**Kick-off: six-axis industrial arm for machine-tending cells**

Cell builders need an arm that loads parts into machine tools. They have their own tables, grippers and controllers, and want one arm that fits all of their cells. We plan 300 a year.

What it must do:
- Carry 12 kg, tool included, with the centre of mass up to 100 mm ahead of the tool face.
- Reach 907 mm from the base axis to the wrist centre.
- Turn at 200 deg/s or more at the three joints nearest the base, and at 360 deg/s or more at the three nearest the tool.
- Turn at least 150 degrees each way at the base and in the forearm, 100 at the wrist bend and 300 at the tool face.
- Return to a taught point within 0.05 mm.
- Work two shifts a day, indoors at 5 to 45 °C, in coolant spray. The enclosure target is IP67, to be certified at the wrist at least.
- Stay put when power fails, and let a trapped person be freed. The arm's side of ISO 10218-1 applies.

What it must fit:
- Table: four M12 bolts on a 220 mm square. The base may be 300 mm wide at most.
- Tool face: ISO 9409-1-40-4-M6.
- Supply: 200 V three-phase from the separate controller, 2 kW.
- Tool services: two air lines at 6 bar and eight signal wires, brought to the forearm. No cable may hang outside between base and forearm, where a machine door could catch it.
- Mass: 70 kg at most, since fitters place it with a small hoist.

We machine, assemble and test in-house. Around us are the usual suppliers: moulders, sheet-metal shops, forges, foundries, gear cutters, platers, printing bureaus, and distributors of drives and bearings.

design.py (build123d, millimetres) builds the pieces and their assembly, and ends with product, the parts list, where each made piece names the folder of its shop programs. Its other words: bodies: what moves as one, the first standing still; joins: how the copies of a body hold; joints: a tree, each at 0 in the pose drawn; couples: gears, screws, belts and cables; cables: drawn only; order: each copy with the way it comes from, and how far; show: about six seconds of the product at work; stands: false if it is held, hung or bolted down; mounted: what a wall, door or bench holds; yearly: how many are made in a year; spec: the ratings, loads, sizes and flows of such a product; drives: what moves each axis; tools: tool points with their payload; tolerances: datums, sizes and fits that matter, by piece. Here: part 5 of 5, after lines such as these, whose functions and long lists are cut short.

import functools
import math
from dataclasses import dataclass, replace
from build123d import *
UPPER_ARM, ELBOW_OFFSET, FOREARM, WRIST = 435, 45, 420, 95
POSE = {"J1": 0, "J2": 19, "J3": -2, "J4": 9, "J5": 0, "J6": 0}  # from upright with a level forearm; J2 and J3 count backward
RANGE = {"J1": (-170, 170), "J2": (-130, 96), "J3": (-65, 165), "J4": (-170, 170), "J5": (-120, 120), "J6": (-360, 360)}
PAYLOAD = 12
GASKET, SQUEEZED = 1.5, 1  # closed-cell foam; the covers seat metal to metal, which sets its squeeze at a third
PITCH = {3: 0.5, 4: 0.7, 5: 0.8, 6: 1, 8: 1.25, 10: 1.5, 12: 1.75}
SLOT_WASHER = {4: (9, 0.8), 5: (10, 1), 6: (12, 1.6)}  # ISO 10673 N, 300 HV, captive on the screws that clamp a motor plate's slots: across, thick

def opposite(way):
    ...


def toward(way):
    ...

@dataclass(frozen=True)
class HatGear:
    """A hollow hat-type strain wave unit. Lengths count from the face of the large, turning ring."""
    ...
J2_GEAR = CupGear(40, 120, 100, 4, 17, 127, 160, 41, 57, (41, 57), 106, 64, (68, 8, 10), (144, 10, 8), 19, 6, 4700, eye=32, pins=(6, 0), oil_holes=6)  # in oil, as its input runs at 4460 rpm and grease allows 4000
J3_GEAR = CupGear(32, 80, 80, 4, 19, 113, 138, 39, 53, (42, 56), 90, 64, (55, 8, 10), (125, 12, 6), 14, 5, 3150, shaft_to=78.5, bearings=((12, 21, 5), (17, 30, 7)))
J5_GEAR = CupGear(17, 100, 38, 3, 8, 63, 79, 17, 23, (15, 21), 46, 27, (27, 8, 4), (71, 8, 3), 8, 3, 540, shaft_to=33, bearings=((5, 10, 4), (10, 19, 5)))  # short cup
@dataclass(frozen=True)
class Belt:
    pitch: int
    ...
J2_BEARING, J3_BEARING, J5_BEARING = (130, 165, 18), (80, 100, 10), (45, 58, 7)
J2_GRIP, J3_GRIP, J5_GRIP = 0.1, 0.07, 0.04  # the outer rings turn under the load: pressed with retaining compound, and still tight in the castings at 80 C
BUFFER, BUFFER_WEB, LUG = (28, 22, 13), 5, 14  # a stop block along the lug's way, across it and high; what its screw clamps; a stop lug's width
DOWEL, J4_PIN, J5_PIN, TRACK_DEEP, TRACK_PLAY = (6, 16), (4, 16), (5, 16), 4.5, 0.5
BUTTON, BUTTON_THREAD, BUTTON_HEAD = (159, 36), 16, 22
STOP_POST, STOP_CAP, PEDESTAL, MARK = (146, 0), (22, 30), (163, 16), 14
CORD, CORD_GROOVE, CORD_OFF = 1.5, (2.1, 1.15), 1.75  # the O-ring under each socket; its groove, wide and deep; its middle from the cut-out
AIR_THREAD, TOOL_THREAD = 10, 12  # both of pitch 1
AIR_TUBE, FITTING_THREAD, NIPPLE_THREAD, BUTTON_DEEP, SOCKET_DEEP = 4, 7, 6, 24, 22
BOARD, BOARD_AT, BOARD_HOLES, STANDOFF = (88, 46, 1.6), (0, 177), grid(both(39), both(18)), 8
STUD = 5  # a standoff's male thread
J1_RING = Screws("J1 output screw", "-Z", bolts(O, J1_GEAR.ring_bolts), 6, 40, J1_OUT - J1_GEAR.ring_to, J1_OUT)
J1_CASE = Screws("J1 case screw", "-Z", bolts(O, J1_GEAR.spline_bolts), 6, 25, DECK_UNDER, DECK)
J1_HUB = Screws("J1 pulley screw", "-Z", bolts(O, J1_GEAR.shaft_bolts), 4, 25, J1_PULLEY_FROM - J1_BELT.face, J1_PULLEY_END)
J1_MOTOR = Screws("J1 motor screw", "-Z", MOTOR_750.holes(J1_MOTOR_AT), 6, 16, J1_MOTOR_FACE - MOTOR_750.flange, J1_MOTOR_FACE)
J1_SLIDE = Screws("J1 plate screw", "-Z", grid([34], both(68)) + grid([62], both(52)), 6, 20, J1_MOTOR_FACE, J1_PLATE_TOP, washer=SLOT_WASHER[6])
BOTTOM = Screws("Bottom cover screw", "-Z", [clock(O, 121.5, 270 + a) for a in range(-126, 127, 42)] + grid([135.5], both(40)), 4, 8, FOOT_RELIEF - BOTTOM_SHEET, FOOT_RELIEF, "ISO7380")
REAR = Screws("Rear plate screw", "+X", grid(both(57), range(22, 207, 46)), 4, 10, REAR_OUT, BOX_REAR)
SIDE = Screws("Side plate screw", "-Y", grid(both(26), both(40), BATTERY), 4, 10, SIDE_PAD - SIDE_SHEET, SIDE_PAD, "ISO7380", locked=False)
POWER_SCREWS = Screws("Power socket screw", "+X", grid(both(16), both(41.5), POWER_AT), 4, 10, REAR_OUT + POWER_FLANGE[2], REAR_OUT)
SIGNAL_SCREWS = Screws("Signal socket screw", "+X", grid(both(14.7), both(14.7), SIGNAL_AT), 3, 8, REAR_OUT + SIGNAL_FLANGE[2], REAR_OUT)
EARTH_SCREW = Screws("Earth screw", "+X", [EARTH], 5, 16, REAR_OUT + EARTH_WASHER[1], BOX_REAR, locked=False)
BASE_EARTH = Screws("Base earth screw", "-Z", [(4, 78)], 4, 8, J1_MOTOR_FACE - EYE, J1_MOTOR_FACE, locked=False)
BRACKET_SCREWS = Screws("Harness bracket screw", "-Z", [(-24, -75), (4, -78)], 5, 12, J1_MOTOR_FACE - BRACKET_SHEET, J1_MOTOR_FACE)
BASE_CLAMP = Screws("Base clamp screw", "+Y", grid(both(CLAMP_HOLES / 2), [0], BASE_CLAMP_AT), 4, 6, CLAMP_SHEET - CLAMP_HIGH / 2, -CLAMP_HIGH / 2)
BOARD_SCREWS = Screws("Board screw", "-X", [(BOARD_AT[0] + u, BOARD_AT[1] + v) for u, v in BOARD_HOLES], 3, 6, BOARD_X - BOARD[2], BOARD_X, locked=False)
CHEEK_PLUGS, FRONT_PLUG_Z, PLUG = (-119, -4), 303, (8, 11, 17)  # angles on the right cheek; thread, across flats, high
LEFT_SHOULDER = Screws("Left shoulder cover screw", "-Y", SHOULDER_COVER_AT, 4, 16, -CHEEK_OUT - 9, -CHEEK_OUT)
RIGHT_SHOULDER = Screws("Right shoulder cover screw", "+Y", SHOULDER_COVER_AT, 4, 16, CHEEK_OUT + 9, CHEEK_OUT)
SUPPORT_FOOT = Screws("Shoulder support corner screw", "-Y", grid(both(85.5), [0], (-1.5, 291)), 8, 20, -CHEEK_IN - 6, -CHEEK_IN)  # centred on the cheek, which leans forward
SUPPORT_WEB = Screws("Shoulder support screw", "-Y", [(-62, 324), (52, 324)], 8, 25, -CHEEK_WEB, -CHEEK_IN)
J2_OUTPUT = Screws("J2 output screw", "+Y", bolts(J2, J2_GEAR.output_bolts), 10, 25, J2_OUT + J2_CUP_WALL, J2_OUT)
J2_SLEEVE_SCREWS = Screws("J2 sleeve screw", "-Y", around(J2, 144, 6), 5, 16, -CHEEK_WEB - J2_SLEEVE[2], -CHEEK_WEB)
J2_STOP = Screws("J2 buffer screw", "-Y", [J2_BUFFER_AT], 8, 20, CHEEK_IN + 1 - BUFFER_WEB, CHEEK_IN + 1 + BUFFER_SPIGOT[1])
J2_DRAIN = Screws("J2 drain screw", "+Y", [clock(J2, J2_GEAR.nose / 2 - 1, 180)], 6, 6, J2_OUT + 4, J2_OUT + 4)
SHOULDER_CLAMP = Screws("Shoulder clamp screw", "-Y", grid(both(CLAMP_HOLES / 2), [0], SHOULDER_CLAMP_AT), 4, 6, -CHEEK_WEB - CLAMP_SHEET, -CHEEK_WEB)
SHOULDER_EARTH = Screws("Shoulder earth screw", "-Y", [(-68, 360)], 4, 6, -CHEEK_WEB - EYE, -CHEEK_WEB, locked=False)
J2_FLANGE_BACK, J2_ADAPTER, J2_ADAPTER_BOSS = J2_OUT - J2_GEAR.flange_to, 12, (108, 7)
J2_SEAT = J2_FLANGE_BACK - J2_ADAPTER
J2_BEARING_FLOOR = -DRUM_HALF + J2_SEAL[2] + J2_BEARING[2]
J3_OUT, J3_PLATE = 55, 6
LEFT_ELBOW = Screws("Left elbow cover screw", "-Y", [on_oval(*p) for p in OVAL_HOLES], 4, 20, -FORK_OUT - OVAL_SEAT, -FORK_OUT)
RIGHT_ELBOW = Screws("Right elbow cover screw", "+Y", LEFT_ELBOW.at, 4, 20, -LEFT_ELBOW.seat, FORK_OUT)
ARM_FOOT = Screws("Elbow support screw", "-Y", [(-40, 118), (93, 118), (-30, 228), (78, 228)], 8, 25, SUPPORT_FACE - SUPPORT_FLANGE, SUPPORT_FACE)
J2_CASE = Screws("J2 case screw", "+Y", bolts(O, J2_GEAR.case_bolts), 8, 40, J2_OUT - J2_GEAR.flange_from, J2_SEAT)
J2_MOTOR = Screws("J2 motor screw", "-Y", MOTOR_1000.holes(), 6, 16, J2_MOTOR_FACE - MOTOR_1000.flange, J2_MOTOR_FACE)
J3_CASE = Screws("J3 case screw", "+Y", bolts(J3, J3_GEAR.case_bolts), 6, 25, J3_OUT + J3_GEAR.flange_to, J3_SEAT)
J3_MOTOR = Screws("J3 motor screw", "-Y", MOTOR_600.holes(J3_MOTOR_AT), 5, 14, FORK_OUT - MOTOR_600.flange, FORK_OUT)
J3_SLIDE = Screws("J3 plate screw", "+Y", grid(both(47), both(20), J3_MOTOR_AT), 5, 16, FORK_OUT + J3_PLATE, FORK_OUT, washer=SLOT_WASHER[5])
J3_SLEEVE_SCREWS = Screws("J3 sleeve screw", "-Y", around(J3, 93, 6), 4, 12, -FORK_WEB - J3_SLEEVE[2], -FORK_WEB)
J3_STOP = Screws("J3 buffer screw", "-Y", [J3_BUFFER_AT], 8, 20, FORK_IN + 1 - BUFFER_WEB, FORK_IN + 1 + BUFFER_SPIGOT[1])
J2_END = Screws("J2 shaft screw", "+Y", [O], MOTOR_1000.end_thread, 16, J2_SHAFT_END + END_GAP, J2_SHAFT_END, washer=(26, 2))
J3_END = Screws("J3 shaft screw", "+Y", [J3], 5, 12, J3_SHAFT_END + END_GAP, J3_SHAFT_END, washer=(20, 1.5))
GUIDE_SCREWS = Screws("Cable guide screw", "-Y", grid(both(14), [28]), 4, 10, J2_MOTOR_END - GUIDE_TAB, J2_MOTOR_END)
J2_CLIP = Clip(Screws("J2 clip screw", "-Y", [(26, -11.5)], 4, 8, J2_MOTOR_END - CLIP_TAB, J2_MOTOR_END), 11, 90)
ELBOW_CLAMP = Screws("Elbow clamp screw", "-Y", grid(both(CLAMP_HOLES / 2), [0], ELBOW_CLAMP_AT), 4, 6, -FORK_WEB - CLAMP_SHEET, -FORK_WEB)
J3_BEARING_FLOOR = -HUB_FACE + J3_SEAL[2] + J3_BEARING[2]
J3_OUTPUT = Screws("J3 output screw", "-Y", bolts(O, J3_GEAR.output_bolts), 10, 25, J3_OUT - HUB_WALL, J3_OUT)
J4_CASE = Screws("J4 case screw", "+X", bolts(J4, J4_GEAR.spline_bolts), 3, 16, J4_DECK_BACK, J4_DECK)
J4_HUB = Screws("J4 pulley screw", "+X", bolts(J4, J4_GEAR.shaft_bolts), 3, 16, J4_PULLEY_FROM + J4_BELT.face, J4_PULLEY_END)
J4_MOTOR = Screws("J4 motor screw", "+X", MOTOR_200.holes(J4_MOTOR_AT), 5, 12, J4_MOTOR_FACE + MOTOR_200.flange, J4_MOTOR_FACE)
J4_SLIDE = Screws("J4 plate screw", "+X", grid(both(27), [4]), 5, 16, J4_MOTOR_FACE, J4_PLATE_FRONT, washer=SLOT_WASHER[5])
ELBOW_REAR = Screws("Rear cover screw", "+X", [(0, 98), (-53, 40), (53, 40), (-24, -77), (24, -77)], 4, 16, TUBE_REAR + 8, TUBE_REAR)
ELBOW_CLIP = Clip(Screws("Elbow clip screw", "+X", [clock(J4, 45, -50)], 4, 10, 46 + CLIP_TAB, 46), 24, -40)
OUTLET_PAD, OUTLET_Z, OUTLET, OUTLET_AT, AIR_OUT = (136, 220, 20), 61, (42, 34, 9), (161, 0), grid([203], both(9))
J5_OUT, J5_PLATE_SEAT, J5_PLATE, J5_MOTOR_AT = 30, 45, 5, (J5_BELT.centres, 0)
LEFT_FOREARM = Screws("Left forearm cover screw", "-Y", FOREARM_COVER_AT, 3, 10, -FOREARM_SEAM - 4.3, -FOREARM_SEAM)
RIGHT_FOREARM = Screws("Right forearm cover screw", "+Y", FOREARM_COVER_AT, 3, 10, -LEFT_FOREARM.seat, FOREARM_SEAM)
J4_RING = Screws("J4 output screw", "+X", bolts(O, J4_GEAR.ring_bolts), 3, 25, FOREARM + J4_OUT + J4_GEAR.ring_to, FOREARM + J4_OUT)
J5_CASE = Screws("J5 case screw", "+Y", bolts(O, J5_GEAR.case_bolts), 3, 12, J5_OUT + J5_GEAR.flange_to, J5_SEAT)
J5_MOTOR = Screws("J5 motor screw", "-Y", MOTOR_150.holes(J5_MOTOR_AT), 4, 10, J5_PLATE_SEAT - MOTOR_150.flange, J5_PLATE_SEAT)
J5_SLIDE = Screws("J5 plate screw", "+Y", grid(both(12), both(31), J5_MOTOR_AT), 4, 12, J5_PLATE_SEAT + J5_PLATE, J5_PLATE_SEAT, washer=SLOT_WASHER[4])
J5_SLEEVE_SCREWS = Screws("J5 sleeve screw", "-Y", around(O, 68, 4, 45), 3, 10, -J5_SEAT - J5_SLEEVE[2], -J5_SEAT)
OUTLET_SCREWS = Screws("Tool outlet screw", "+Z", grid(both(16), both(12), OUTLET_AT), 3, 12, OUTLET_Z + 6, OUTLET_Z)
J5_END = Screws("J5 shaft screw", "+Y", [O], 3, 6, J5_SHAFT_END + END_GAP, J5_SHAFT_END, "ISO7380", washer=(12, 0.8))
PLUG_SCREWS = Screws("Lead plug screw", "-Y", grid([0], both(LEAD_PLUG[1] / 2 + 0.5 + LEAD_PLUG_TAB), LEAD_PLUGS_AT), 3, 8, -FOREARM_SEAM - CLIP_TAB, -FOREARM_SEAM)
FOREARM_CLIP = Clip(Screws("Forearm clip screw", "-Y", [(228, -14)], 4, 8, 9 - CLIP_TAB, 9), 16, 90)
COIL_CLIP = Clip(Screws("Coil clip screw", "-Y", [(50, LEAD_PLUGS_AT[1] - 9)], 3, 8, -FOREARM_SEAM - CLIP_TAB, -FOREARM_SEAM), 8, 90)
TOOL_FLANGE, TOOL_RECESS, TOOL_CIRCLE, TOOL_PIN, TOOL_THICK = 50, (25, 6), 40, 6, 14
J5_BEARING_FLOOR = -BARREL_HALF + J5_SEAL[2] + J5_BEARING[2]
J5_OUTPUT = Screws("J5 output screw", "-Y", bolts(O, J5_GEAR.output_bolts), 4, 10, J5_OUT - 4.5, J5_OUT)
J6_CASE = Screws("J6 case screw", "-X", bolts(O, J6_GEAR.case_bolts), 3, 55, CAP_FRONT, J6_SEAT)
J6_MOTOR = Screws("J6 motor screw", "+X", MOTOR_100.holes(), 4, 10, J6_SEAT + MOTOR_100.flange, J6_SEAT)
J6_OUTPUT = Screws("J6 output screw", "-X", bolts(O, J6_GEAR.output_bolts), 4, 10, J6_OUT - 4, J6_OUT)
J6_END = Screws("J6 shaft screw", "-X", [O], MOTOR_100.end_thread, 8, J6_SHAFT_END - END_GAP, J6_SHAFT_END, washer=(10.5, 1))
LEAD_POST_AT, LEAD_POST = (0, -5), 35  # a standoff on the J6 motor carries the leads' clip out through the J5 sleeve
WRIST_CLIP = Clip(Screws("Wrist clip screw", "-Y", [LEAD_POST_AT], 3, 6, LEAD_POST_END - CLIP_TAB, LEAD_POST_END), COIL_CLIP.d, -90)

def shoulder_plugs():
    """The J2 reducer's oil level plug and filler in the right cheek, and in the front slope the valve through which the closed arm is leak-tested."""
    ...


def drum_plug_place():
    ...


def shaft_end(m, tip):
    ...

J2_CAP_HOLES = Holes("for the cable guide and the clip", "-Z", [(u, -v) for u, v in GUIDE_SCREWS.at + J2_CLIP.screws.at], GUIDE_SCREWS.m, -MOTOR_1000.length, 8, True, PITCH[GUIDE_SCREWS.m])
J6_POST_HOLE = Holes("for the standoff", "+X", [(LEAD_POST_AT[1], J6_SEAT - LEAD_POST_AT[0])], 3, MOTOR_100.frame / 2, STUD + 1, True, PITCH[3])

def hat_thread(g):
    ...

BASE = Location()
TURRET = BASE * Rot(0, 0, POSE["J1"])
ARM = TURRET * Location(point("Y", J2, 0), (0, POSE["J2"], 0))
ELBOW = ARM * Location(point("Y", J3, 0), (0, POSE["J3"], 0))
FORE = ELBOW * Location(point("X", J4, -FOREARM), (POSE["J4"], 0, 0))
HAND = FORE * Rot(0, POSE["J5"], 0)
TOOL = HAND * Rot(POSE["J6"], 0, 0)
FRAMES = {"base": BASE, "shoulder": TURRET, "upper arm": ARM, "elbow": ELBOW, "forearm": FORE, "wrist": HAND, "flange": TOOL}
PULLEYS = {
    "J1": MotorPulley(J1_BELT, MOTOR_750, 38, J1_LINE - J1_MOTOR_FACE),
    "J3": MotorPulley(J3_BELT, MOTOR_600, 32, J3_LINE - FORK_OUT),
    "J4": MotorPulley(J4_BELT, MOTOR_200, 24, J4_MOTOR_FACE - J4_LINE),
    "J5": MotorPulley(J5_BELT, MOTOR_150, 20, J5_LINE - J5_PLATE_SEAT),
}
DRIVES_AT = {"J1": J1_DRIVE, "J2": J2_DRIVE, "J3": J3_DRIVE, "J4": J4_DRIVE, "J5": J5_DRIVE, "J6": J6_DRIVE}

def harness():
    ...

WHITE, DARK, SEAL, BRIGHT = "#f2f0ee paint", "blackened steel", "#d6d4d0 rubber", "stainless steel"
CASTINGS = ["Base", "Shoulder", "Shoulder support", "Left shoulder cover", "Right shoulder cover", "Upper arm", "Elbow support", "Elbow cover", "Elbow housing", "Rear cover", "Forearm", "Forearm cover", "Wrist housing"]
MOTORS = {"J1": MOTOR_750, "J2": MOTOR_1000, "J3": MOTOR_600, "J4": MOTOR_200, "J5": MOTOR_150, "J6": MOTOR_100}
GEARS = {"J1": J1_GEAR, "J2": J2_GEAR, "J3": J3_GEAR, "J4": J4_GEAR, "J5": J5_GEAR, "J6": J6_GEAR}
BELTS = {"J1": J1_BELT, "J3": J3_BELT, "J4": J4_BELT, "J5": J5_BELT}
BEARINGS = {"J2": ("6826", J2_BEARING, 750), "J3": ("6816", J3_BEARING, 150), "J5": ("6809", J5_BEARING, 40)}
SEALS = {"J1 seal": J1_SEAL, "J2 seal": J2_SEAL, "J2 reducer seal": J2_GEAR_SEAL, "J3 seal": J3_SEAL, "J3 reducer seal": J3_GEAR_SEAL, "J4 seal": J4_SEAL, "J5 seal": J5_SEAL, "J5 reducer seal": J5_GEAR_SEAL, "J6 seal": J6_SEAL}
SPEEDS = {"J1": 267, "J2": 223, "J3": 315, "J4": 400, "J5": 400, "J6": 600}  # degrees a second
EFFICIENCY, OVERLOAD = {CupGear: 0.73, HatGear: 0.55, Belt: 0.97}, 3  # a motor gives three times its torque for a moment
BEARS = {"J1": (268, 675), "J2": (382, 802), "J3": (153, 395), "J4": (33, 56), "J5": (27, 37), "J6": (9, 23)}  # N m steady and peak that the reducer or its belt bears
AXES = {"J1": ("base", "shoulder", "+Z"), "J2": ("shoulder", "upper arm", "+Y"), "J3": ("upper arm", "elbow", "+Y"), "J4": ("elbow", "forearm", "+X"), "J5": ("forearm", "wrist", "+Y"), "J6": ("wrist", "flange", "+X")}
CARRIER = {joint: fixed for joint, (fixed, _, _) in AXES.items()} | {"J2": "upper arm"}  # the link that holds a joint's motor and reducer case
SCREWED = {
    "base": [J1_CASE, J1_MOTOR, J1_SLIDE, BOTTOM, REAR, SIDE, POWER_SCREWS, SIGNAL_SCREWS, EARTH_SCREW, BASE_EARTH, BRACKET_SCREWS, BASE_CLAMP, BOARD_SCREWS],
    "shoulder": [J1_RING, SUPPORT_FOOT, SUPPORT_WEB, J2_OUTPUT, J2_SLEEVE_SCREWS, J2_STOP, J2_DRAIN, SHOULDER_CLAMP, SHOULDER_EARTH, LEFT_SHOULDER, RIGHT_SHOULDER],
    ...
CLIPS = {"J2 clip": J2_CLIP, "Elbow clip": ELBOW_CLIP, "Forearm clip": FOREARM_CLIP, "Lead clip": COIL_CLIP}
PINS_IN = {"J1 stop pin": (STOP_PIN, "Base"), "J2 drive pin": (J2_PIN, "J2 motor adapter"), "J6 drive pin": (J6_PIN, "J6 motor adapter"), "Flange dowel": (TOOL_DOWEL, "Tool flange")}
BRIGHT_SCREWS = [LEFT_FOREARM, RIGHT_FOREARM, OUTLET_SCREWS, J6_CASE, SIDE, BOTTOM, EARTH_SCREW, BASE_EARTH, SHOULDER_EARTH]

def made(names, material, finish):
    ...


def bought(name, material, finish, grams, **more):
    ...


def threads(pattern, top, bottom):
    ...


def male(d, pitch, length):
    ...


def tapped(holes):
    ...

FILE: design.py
def motor_pieces(joint):
    m = MOTORS[joint]
    leaves = {"side": "side sockets", "rear": "rear sockets", "leads": "flexible leads with plugs"}[m.exit]
    name = f"AC servo motor 200 V {m.watts} W {m.torque} N m, {m.frame} mm frame, shaft seal, {leaves}, with 24 V brake {m.torque} N m and 23-bit absolute encoder"
    holes = {"rotor": shaft_end(m.end_thread, m.shaft_length)} | {"J2": {"encoder": J2_CAP_HOLES}, "J6": {"stator": J6_POST_HOLE}}.get(joint, {})
    parts = (("stator", "black paint", 0.55), ("rotor", "steel", 0.22), ("brake", "black paint", 0.18), ("encoder", "black paint", 0.05))
    return {f"{joint} {part}": bought(name, "steel", finish, share * m.grams, threads=tapped(holes[part]) if part in holes else []) for part, finish, share in parts}


def reducer_pieces(joint):
    g = GEARS[joint]
    if isinstance(g, HatGear):
        kind, shares = "hollow hat type with crossed roller bearing and input shaft on two ball bearings", (0.45, 0.37, 0.18)
        holes = {"circular spline": threads(g.spline_bolts, g.spline_to, g.spline_to - hat_thread(g)), "wave generator": threads(g.shaft_bolts, g.shaft_to, g.shaft_to - 3 * g.shaft_bolts[2])}
    else:
        kind, shares = "short " * (g is J5_GEAR) + "cup type with crossed roller bearing" + " and input shaft on two ball bearings" * bool(g.bearings) + ", for oil" * bool(g.oil_holes), (0.68, 0.2, 0.12)
        holes = {"flexspline": threads(g.output_bolts, 0, g.hub - 1.5), "wave generator": tapped(shaft_end(SCREWED[f"{joint} input"][0].m, g.shaft_to)) if g.bearings else []}
    name = f"strain wave reducer size {g.size}, ratio {g.ratio}, {kind}"
    return {f"{joint} {part}": bought(name, "steel", "steel", share * g.grams, threads=holes.get(part, [])) for part, share in zip(("circular spline", "flexspline", "wave generator"), shares)}


def bought_pulley(belt, teeth, bore, kind, grams, **more):
    return bought(f"timing pulley HTD {teeth}-{belt.pitch}M-{belt.width}, {kind}, bore {bore} H7 with keyway", "aluminium", "aluminium", grams, **more)


def bought_screw(p):
    finish, (across, thick) = BRIGHT if p in BRIGHT_SCREWS else DARK, p.washer  # the steel ones are class 12.9
    if not thick:
        return {"bought": f"{p.standard} M{p.m}x{p.length}", "finish": finish}
    kind = "socket head cap" if p.washer in SLOT_WASHER.values() else "shaft end"
    return bought(f"{kind} screw M{p.m} x {p.length} with captive washer {across} x {thick}", "steel", finish, (across**2 * thick + p.m**2 * (p.length + 2 * p.m)) / 160, threads=[male(p.m, PITCH[p.m], p.length - thick)])


def bought_standoff(length):
    female = {"male": False, "d": 3, "pitch": PITCH[3], "from": [0, 0, length], "to": [0, 0, length - STUD - 1]}
    return bought(f"hexagon standoff M3 x {length}, male and female", "brass", "brass", length / 6, threads=[male(3, PITCH[3], STUD), female])


def drive(joint):
    """What motor, belt and reducer give at the joint."""
    gear, belt = GEARS[joint], BELTS.get(joint)
    torque = MOTORS[joint].torque * gear.ratio * EFFICIENCY[type(gear)] * (belt.driven / belt.driver * EFFICIENCY[Belt] if belt else 1)
    steady, peak = BEARS[joint]
    return {"joint": joint, "by": of(joint, "stator", "rotor"), "rated": int(min(torque, steady)), "peak": int(min(OVERLOAD * torque, peak)), "speed": SPEEDS[joint], "brake": True}


def one(*names):
    return [f"{name}-1" for name in names]


def copies(name, count):
    return [f"{name}-{k + 1}" for k in range(count)]


def of(joint, *parts):
    return one(*(f"{joint} {part}" for part in parts))


def in_frame(frame, way):
    return [round(v, 4) for v in (frame * Pos(toward(way))).position - frame.position]


def bodies():
    moving = {
        "base": one("Base"),
        "shoulder": one("Shoulder", "Shoulder support", "Left shoulder cover", "Right shoulder cover", "Stop buffer", "Harness clamp", "Test valve") + ["Ring terminal-2"] + of("J1", "flexspline", "cable tube") + of("J2", "sleeve", "bearing inner ring", "reducer seal", "flexspline")
        + copies("Shoulder dowel", 2) + copies("Oil plug", 2) + copies("Shoulder gasket", 2),
        "upper arm": one("Upper arm", "Elbow support", "Calibration plug") + ["Stop buffer-2", "Harness clamp-2"] + of("J2", "bearing outer ring", "seal", "motor adapter", "drive pin", "cable guide", "clip") + of("J3", "sleeve", "bearing inner ring")
        + copies("Arm dowel", 2) + copies("Elbow gasket", 2) + copies("Elbow cover", 2),
        "elbow": one("Elbow housing", "Rear gasket", "Rear cover", "J4 seal", "Elbow clip") + of("J3", "flexspline", "reducer seal", "bearing outer ring", "seal"),
        "forearm": one("Forearm", "Outlet gasket", "Tool outlet", "Tool socket", "Forearm clip", "Lead clip") + of("J4", "flexspline", "cable tube", "stop pin") + of("J5", "sleeve", "bearing inner ring", "stop pin")
        + copies("Forearm gasket", 2) + copies("Forearm cover", 2) + copies("Air outlet", 2) + of("J6", "lead plug", "encoder plug"),
        "wrist": one("Wrist housing", "Wrist cap", "Lead standoff") + ["Lead clip-2"] + of("J5", "flexspline", "bearing outer ring", "seal", "reducer seal") + of("J6", "motor adapter", "drive pin", "seal"),
        "flange": one("Tool flange", "Flange dowel", "J6 flexspline"),
    }
    for joint, link in CARRIER.items():
        moving[link] += of(joint, "stator", "brake", "encoder", "circular spline")
        if joint in BELTS:
            moving[link] += of(joint, "motor plate", "belt")
            moving[f"{joint} input"], moving[f"{joint} rotor"] = of(joint, "wave generator", "input pulley"), of(joint, "rotor", "motor pulley", "motor set screw, thread lock")
        else:
            moving[f"{joint} rotor"] = of(joint, "rotor", "wave generator")
    for body, patterns in SCREWED.items():
        moving[body] += [copy for pattern in patterns for copy in pattern.copies]
    return moving


def joints():
    for joint, (fixed, moves, way) in AXES.items():
        axis = {"type": "hinge", "at": list(FRAMES[moves].position), "axis": in_frame(FRAMES[moves], way)}
        yield {"name": joint, "on": fixed, "moves": moves, **axis, "range": [end - POSE[joint] for end in RANGE[joint]]}
        if joint in BELTS:
            yield {"name": f"{joint} input", "on": CARRIER[joint], "moves": f"{joint} input", **axis}
        yield {"name": f"{joint} rotor", "on": CARRIER[joint], "moves": f"{joint} rotor", **axis, "at": list(DRIVES_AT[joint].position)}


def couples():
    for joint, gear in GEARS.items():
        ratio = gear.ratio if CARRIER[joint] == AXES[joint][1] else -gear.ratio
        yield {"follows": f"{joint} {'input' if joint in BELTS else 'rotor'}", "drive": joint, "ratio": ratio, "between": of(joint, "wave generator", "flexspline"), "unit": True}
        if joint in BELTS:
            yield {"follows": f"{joint} rotor", "drive": f"{joint} input", "between": of(joint, "motor pulley", "input pulley"), "belt": f"{joint} belt-1"}


def put(what, frame, way, travel=260):
    return {"put": what, "from": in_frame(frame, way), "travel": travel}


def drive_in(pattern, travel=260):
    body = next(body for body, patterns in SCREWED.items() if pattern in patterns)
    return put(pattern.copies, FRAMES[CARRIER.get(body[:2], body)], pattern.way, travel)


def group(name, first, *steps):
    return {"group": name, "steps": [{"put": one(first)}, *steps]}


def motor_of(joint):
    return of(joint, "stator", "rotor", "brake", "encoder")


def reducer_of(joint):
    return of(joint, "circular spline", "flexspline", "wave generator")


def bearing_of(joint):
    return of(joint, "bearing inner ring", "bearing outer ring")


def belt_drive(joint, frame, motor_screws, slide_screws):
    """The motor is screwed to its plate and given its pulley on the bench, and goes in slid toward the reducer. The slack belt is looped over the unflanged input pulley;
    the eccentric key draws the plate back until the span sounds at the belt maker's note, and holds it while the screws are tightened."""
    bench = group(f"{joint} drive", f"{joint} motor plate", put(motor_of(joint), frame, motor_screws.way), drive_in(motor_screws),
                  put(of(joint, "motor pulley"), frame, opposite(motor_screws.way)), put(of(joint, "motor set screw, thread lock"), DRIVES_AT[joint], "+X", 60))
    belt = {"put": of(joint, "belt"), "in_place": "wound"}  # it is endless; at J1 and J4 it rides in between the motor pulley's flanges
    return [bench, put([f"@{joint} drive"], frame, slide_screws.way, 320), belt, drive_in(slide_screws)]


def direct_drive(joint, frame, motor_screws, shaft_screw, *more):
    """The shaft screw goes in through the eye of the reducer's output hub."""
    return group(f"{joint} drive", f"{joint} motor adapter", put(of(joint, "drive pin"), frame, shaft_screw.way), put(motor_of(joint), frame, motor_screws.way), drive_in(motor_screws),
                 put(reducer_of(joint), frame, shaft_screw.way), drive_in(shaft_screw), *more)


def clipped(copy, frame, clip):
    return [put([copy], frame, clip.screws.way), drive_in(clip.screws)]


def closed(gasket, cover, frame, screws):
    return [put([gasket], frame, screws.way), put([cover], frame, screws.way), drive_in(screws)]


def order():
    return [
        {"put": one("Base")},
        put(one("J1 seal"), BASE, "+Z"),
        put(one("J1 stop pin"), BASE, "+Z"),
        put(one("J1 stop buffer"), BASE, "+Z"),
        group("turret", "Shoulder", put(one("J1 cable tube"), TURRET, "-Z"), put(reducer_of("J1"), TURRET, "-Z"), drive_in(J1_RING), put(one("J2 reducer seal"), TURRET, "-Y"), put(one("Stop buffer"), TURRET, "-Y"), drive_in(J2_STOP),
              put(copies("Shoulder dowel", 2), TURRET, "-Y"), *(put([copy], TURRET * place, "+Z") for copy, place in zip(copies("Oil plug", 2) + one("Test valve"), shoulder_plugs()))),
        put(["@turret"], BASE, "+Z"),
        drive_in(J1_CASE),
        put(one("J1 input pulley"), BASE, "-Z"),
        drive_in(J1_HUB),
        *belt_drive("J1", BASE, J1_MOTOR, J1_SLIDE),

        direct_drive("J2", ARM, J2_MOTOR, J2_END),
        group("arm", "Upper arm", put(bearing_of("J2"), ARM, "-Y"), put(one("J2 seal"), ARM, "-Y"), put(["@J2 drive"], ARM, "+Y"), drive_in(J2_CASE), put(one("Calibration plug"), ARM * drum_plug_place(), "+Z"),
              put(["Stop buffer-2"], ARM, "-Y"), drive_in(J3_STOP), put(copies("Arm dowel", 2), ARM, "-Y"), put(reducer_of("J3"), ARM, "+Y"), drive_in(J3_CASE)),
        put(["@arm"], TURRET, "-Y", 320),
        drive_in(J2_OUTPUT),
        drive_in(J2_DRAIN),  # the J2 reducer is then filled at the upper oil plug until the lower one runs over; the others come greased
        put(one("Shoulder support"), TURRET, "-Y"),
        drive_in(SUPPORT_WEB),
        drive_in(SUPPORT_FOOT),
        put(one("J2 sleeve"), TURRET, "-Y"),
        drive_in(J2_SLEEVE_SCREWS),
        put(one("J2 cable guide"), ARM, "-Y"),
        drive_in(GUIDE_SCREWS),

        group("elbow", "Elbow housing", put(one("J3 reducer seal"), ELBOW, "+Y"), put(bearing_of("J3"), ELBOW, "-Y"), put(one("J3 seal"), ELBOW, "-Y"), put(one("J4 seal"), ELBOW, "-X")),
        put(["@elbow"], ARM, "-Y"),
        drive_in(J3_OUTPUT),
        put(one("Elbow support"), ARM, "-Y"),
        drive_in(ARM_FOOT),
        put(one("J3 sleeve"), ARM, "-Y"),
        drive_in(J3_SLEEVE_SCREWS),
        put(one("J3 input pulley"), ARM, "+Y"),
        drive_in(J3_END),
        *belt_drive("J3", ARM, J3_MOTOR, J3_SLIDE),

        group("wrist", "Wrist housing", put(bearing_of("J5"), HAND, "-Y"), put(one("J5 seal"), HAND, "-Y"), put(one("J5 reducer seal"), HAND, "+Y")),
        direct_drive("J6", HAND, J6_MOTOR, J6_END),
        group("flange", "Tool flange", put(one("Flange dowel"), HAND, "+X")),
        group("cap", "Wrist cap", put(one("J6 seal"), HAND, "-X")),
        group("forearm", "Forearm", put(["@wrist"], FORE, "-X"), put(reducer_of("J5"), FORE, "+Y"), drive_in(J5_CASE), drive_in(J5_OUTPUT), put(one("J5 stop pin"), FORE, "-Y"), put(one("J5 sleeve"), FORE, "-Y"), drive_in(J5_SLEEVE_SCREWS),
              put(["@J6 drive"], HAND, "-X"), put(["@flange"], HAND, "-X"), drive_in(J6_OUTPUT), put(["@cap"], HAND, "-X"), drive_in(J6_CASE),
              put(one("Lead standoff"), HAND, "-Y"), put(one("J5 input pulley"), FORE, "+Y"), drive_in(J5_END), *belt_drive("J5", FORE, J5_MOTOR, J5_SLIDE),
              put(one("J4 stop pin"), FORE, "+X"), put(one("J4 cable tube"), FORE, "+X"), put(reducer_of("J4"), FORE, "+X"), drive_in(J4_RING)),
        put(["@forearm"], ELBOW, "-X"),
        drive_in(J4_CASE),
        put(one("J4 input pulley"), ELBOW, "+X"),
        drive_in(J4_HUB),
        *belt_drive("J4", ELBOW, J4_MOTOR, J4_SLIDE),

        # The harness is threaded through the joints here, with each at mid travel, the small plugs one by one through the J4 tube; cables have no step
        # The J1 and J4 belts go round it. For a new J1 belt the sockets' inserts are unclipped and passed through the belt; for a new J4 belt the forearm's lines are unplugged and drawn back.
        group("strain relief", "Harness bracket", put(["Harness clamp-3"], BASE, "+Y"), drive_in(BASE_CLAMP)),
        put(["@strain relief"], BASE, "-Z"),
        drive_in(BRACKET_SCREWS),
        put(one("Ring terminal"), BASE, "-Z"),
        drive_in(BASE_EARTH),
        put(["Ring terminal-2"], TURRET, "-Y"),
        drive_in(SHOULDER_EARTH),
        put(one("Harness clamp"), TURRET, "-Y"),
        drive_in(SHOULDER_CLAMP),
        put(["Harness clamp-2"], ARM, "-Y"),
        drive_in(ELBOW_CLAMP),
        *clipped("J2 clip-1", ARM, J2_CLIP),
        *clipped("Elbow clip-1", ELBOW, ELBOW_CLIP),
        *clipped("Forearm clip-1", FORE, FOREARM_CLIP),
        *clipped("Lead clip-2", HAND, WRIST_CLIP),
        *clipped("Lead clip-1", FORE, COIL_CLIP),
        put(of("J6", "lead plug", "encoder plug"), FORE, "-Y"),
        drive_in(PLUG_SCREWS),
        put(copies("Air outlet", 2), FORE, "+Z"),
        *closed("Outlet gasket-1", "Tool outlet-1", FORE, OUTLET_SCREWS),
        put(one("Tool socket"), FORE, "+Z"),
        put(one("Brake release button"), BASE, "-Y"),
        *(group(name, name, put(one(f"{name} O-ring"), BASE, "-X")) for name in ("Signal socket", "Power socket")),  # the rings are greased, and stay in their grooves
        group("panel", "Connector plate", put(["@Signal socket"], BASE, "+X"), put(["@Power socket"], BASE, "+X"), drive_in(POWER_SCREWS), drive_in(SIGNAL_SCREWS), put(copies("Air inlet", 2), BASE, "+X"),
              put(copies("Standoff", 4), BASE, "-X"), put(one("Service board"), BASE, "-X"), drive_in(BOARD_SCREWS)),
        *closed("Connector gasket-1", "@panel", BASE, REAR),
        put(one("Earth washer"), BASE, "+X"),
        drive_in(EARTH_SCREW),
        group("battery door", "Side plate", put(one("Battery holder"), BASE, "+Y"), put(copies("Backup cell", 2), BASE, "+Y")),
        *closed("Side gasket-1", "@battery door", BASE, SIDE),
        *closed("Bottom gasket-1", "Bottom cover-1", BASE, BOTTOM),
        *closed("Shoulder gasket-1", "Left shoulder cover-1", TURRET, LEFT_SHOULDER),
        *closed("Shoulder gasket-2", "Right shoulder cover-1", TURRET, RIGHT_SHOULDER),
        *closed("Elbow gasket-1", "Elbow cover-1", ARM, LEFT_ELBOW),
        *closed("Elbow gasket-2", "Elbow cover-2", ARM, RIGHT_ELBOW),
        *closed("Rear gasket-1", "Rear cover-1", ELBOW, ELBOW_REAR),
        *closed("Forearm gasket-1", "Forearm cover-1", FORE, LEFT_FOREARM),
        *closed("Forearm gasket-2", "Forearm cover-2", FORE, RIGHT_FOREARM),
    ]


def pressed():
    seats = ["Base", "Upper arm", "Shoulder", "Elbow housing", "Elbow housing", "Elbow housing", "Wrist housing", "Wrist housing", "Wrist cap"]
    pairs = [one(seal, seat) for seal, seat in zip(SEALS, seats)] + [one(f"{joint} bearing outer ring", seat) for joint, seat in zip(BEARINGS, ("Upper arm", "Elbow housing", "Wrist housing"))]
    pairs += [[copy, f"{seat}-1"] for name, seat in (("Shoulder dowel", "Shoulder"), ("Arm dowel", "Upper arm")) for copy in copies(name, 2)]
    pairs += [one(pin, seat) for pin, (_, seat) in PINS_IN.items()] + [one("J1 stop buffer", "J1 stop pin"), one("J4 cable tube", "Forearm")]
    return [[*pair, "press"] for pair in pairs]


def bonded():
    """Retaining compound in the round seats; the battery holder has its own tape."""
    pairs = [one(f"{joint} stop pin", "Forearm") for joint in ("J4", "J5")]
    return [[*pair, "glue"] for pair in [*pairs, one("Battery holder", "Side plate")]]


def in_line(face, pilot, inward, seat, floor):
    """A reducer's face and pilot are the datums, and the support bearing's seat at the other end is held to them."""
    on_pilot = [0, face + inward, pilot / 2]
    return {"general": "ISO 2768-mK", "datums": [[0, face, pilot / 2 - 1], on_pilot],
            "features": [{"at": on_pilot, "size": "H7", "ra": 1.6}, {"at": [0, floor - 3, seat / 2], "size": "JS7", "position": 0.05, "ra": 1.6}]}


product = {
    "name": "Six-axis industrial robot arm, 12 kg, 907 mm",
    "yearly": 300,
    "pieces": {
        **made(CASTINGS, "aluminium A356", WHITE),  # the foundry ages them to T6, which has no step of its own
        **made(["J2 sleeve", "J3 sleeve", "J2 motor adapter", "J6 motor adapter", "Tool outlet", "J1 input pulley", "J4 input pulley", "J4 cable tube", "J3 motor plate", "J5 motor plate"], "aluminium 6061-T6", "aluminium"),
        **made(["Wrist cap"], "aluminium 6061-T6", "#2a2a2c paint"),
        **made(["Tool flange"], "steel C45", DARK),
        **made(["J5 sleeve"], "stainless steel 303", BRIGHT),
        **made(["J1 cable tube"], "acetal (POM)", "white plastic"),
        **made(["J2 cable guide"], "PA12", "white plastic"),
        **made(["J4 motor plate"], "mild steel S235", "zinc steel"),
        **made(["J1 motor plate", "Harness bracket"], "aluminium 5052-H32", "aluminium"),
        **made(["Harness clamp"], "steel DC01", "zinc steel"),
        **made(["Bottom cover", "Connector plate", "Side plate"], "aluminium 5052-H32", WHITE),
        **made([f"{place} gasket" for place in ("Bottom", "Connector", "Side", "Shoulder", "Elbow", "Rear", "Forearm", "Outlet")], "foam", SEAL),
        **made(["Service board"], "FR4", "green"),
        **{name: piece for joint in AXES for name, piece in (motor_pieces(joint) | reducer_pieces(joint)).items()},
        **{f"{joint} motor pulley": bought_pulley(p.belt, p.belt.driver, p.motor.shaft, "with hub and two flanges", grams, threads=tapped(p.hole)) for (joint, p), grams in zip(PULLEYS.items(), (125, 95, 22, 19))},
        **{f"{joint} input pulley": bought_pulley(BELTS[joint], BELTS[joint].driven, GEARS[joint].shaft, "counterbored", grams) for joint, grams in (("J3", 155), ("J5", 7))},
        **{f"{joint} belt": bought(f"toothed belt HTD {b.length}-{b.pitch}M-{b.width}, {b.pitch} mm pitch", "rubber", "black rubber", b.length * b.width * b.pitch / 1200) for joint, b in BELTS.items()},
        **{f"{joint} bearing {ring} ring": bought(f"deep groove ball bearing {name}-2RS C4, {d} x {outside} x {width}", "steel", "steel", grams / 2) for joint, (name, (d, outside, width), grams) in BEARINGS.items() for ring in ("inner", "outer")},
        **{name: bought(f"radial shaft seal NBR {d} x {outside} x {width}", "rubber NBR", "black rubber", (outside**2 - d**2) * width / 900) for name, (d, outside, width) in SEALS.items()},
        **{p.piece: bought_screw(p) for patterns in SCREWED.values() for p in patterns},
        **{name: {"bought": "ISO2338 {}x{}".format(*DOWEL)} for name in ("Shoulder dowel", "Arm dowel")},
        **{name: {"bought": "ISO2338 {}x{}".format(*size)} for name, (size, _) in PINS_IN.items()},
        **{name: bought("hardened stainless pin ISO 8734 C1, {} x {}".format(*size), "stainless steel", BRIGHT, 2) for name, size in (("J4 stop pin", J4_PIN), ("J5 stop pin", J5_PIN))},
        **{f"{joint} motor set screw, thread lock": {"bought": "ISO4026 M{}x{}".format(*p.set_screw), "finish": DARK} for joint, p in PULLEYS.items()},
        **{name: bought(f"rubber-lined P-clip {clip.d} mm, for M{clip.screws.m}", "steel", "zinc steel", clip.d / 3) for name, clip in CLIPS.items()},
        "Calibration plug": {"bought": "ISO4026 M8x8", "finish": DARK},
        "Stop buffer": bought("polyurethane stop block {} x {} x {} on a steel core with spigot".format(*BUFFER), "steel", "#d8d6d2 plastic", 30),
        "J1 stop buffer": bought("polyurethane buffer cap {} x {}".format(*STOP_CAP), "rubber", "#d8d6d2 plastic", 7),
        **{name: bought(f"{kind} M8 x 1 with screw cap", "steel", BRIGHT, 9, threads=[male(PLUG[0], 1, NIPPLE_THREAD)]) for name, kind in (("Oil plug", "open oil port"), ("Test valve", "check valve"))},
        **{name: bought("push-in bulkhead fitting M10 x 1 for 4 mm air tube", "brass", "nickel", 12, threads=[male(AIR_THREAD, 1, FITTING_THREAD)]) for name in ("Air inlet", "Air outlet")},
        "Tool socket": bought("M12 panel socket, 8 poles, 30 V 2 A, IP67, with cap and a 9 mm plug behind", "brass", "nickel", 16, threads=[male(TOOL_THREAD, 1, OUTLET[2] - SQUEEZED)]),
        "Power socket": bought("sealed Han 10 B bulkhead socket, IP67 when its plug is latched, 42 poles and earth, 250 V 10 A", "aluminium", "light grey paint", 170),
        "Signal socket": bought("sealed round bayonet panel socket MIL-DTL-26482, IP67 when mated, shell size 20, 41 poles, 7.5 A", "aluminium", "nickel", 45),
        **{f"{name} socket O-ring": bought(f"O-ring NBR 70, {bore} x {CORD}", "rubber NBR", "black rubber", 1) for name, bore in (("Signal", 32), ("Power", 64))},
        "Earth washer": bought("toothed clamping washer M5 for the site's earth wire", "brass", "nickel", 2),
        "Ring terminal": bought("angled ring terminal M4 with a toothed eye, for 1.5 mm2", "copper", "tin", 1),
        "Standoff": bought_standoff(STANDOFF),
        "Lead standoff": bought_standoff(LEAD_POST),
        "J6 lead plug": bought("keyed, latching in-line plug and socket, 6 poles, 250 V 5 A, with screw tab", "PA6", "black plastic", 4),
        "J6 encoder plug": bought("latching in-line signal plug and socket, 8 poles, 30 V 1 A, keyed against the 6-pole power plug, with screw tab", "PA6", "black plastic", 4),
        "Brake release button": bought("push button M16, normally open, 24 V 5 A, IP67", "stainless steel", BRIGHT, 22, threads=[male(BUTTON_THREAD, 1.5, 8)]),
        "Battery holder": bought("self-adhesive battery holder with spring clips for 2 AA cells, with lead and plug", "ABS", "black plastic", 9),
        "Backup cell": bought("primary lithium thionyl chloride cell ER14505, size AA, 3.6 V, not rechargeable", "steel", "purple plastic", 18),
    },
    "bodies": bodies(),
    # The machined faces between castings, reducers, sleeves and the wrist cap, and the fittings' threads, are closed with liquid sealant, which is no join
    "joins": [*pressed(), *bonded(), *([copy, "Battery holder-1", "snap"] for copy in copies("Backup cell", 2))],
    "joints": list(joints()),
    "couples": list(couples()),
    "drives": [drive(joint) for joint in AXES],
    "tools": [{"on": "Tool flange-1", "at": list((TOOL * Pos(-WRIST, 0, 0)).position), "payload_kg": PAYLOAD}],
    # Supply rails. The drivers, their fuses, the contactors and the stop circuit stand in the controller, whose two cables plug into the base.
    #   200 V three-phase, one driver a motor, through the power socket and the motor's power cable:
    #       J1 4.8 A (14 A peak), J2 5.7 A (17 A) and J3 4.1 A (12 A) on two contacts a phase and 0.75 mm2; J4 and J5 1.6 A (4.8 A), J6 1 A (3 A) on 0.34 mm2.
    #       J6 goes on from two plugs under the left forearm cover, through the motor's own flexible leads: six poles for phases, earth and brake; eight for the encoder's three pairs and screen.
    #   Protective earth, from the power socket: a core in each power cable to the motor's frame and the link that it is bolted to; a lead and a screw of their own for base and shoulder.
    #       Motor plates and adapters are bare aluminium or zinc-plated, and lie on machined, unpainted seats.
    #   24 V brakes, one controller output each, on a pair in the same cable: J1, J2 0.45 A; J3, J4 0.3 A; J5, J6 0.25 A. An emergency stop cuts drivers and brake outputs.
    #       A two-way suppressor across each coil lets its current die at once.
    #   24 V service, 2 A, power socket to the service board; the brake release button feeds it through a fuse and six diodes to the brake pairs.
    #       It is dead in operation: the controller's key switch gives it only with the drivers locked out and the motors shorted, so that the arm sinks slowly.
    #       A sense wire back to the controller reports a pressed or stuck button.
    #   5 V, 0.1 A an encoder, and its RS-485 pair, from that motor's driver through the signal socket and the encoder cable.
    #   3.6 V backup, 0.3 mA in all, from two cells through the service board and the signal socket's bridges to every encoder cable, with a 0 V apart from the brakes'.
    #   24 V tool, 1.5 A, eight wires from the signal socket to the tool socket; two air tubes, 6 bar, from the inlets to the outlets.
    "cables": harness(),
    "order": order(),
    "show": [
        {"move": {"J1": 55, "J2": -62, "J3": 14, "J4": -POSE["J4"], "J5": -64, "J6": 90}, "seconds": 1.3},
        {"move": {"J2": -76, "J3": 16, "J5": -52}, "seconds": 0.6},
        {"move": {"J2": -30, "J3": 20, "J5": -70}, "seconds": 0.6},
        {"move": {"J1": -120, "J2": -48, "J3": 42, "J4": 120, "J5": 75, "J6": -270}, "seconds": 1.7},
        {"move": {"J2": -66, "J3": 56, "J6": -90}, "seconds": 0.6},
        {"move": {joint: 0 for joint in AXES}, "seconds": 1.4},
    ],

    "tolerances": {
        "Upper arm": in_line(J2_SEAT, J2_GEAR.flange, J2_ADAPTER, J2_BEARING[1] - J2_GRIP, J2_BEARING_FLOOR),
        "Elbow housing": in_line(J3_OUT, J3_GEAR.output, 1, J3_BEARING[1] - J3_GRIP, J3_BEARING_FLOOR),
        "Wrist housing": in_line(J5_OUT, J5_GEAR.output, 1, J5_BEARING[1] - J5_GRIP, J5_BEARING_FLOOR),
    },
    "stands": False,
    "mounted": one("Base"),
    "spec": {
        "grams": 55000,
        "volts": 200, "watts": 2000,
        "ip": 67,
        "mates": [["Tool flange-1", f"PCD {TOOL_CIRCLE}"], ["Base-1", "holes 220"]],
    },
}
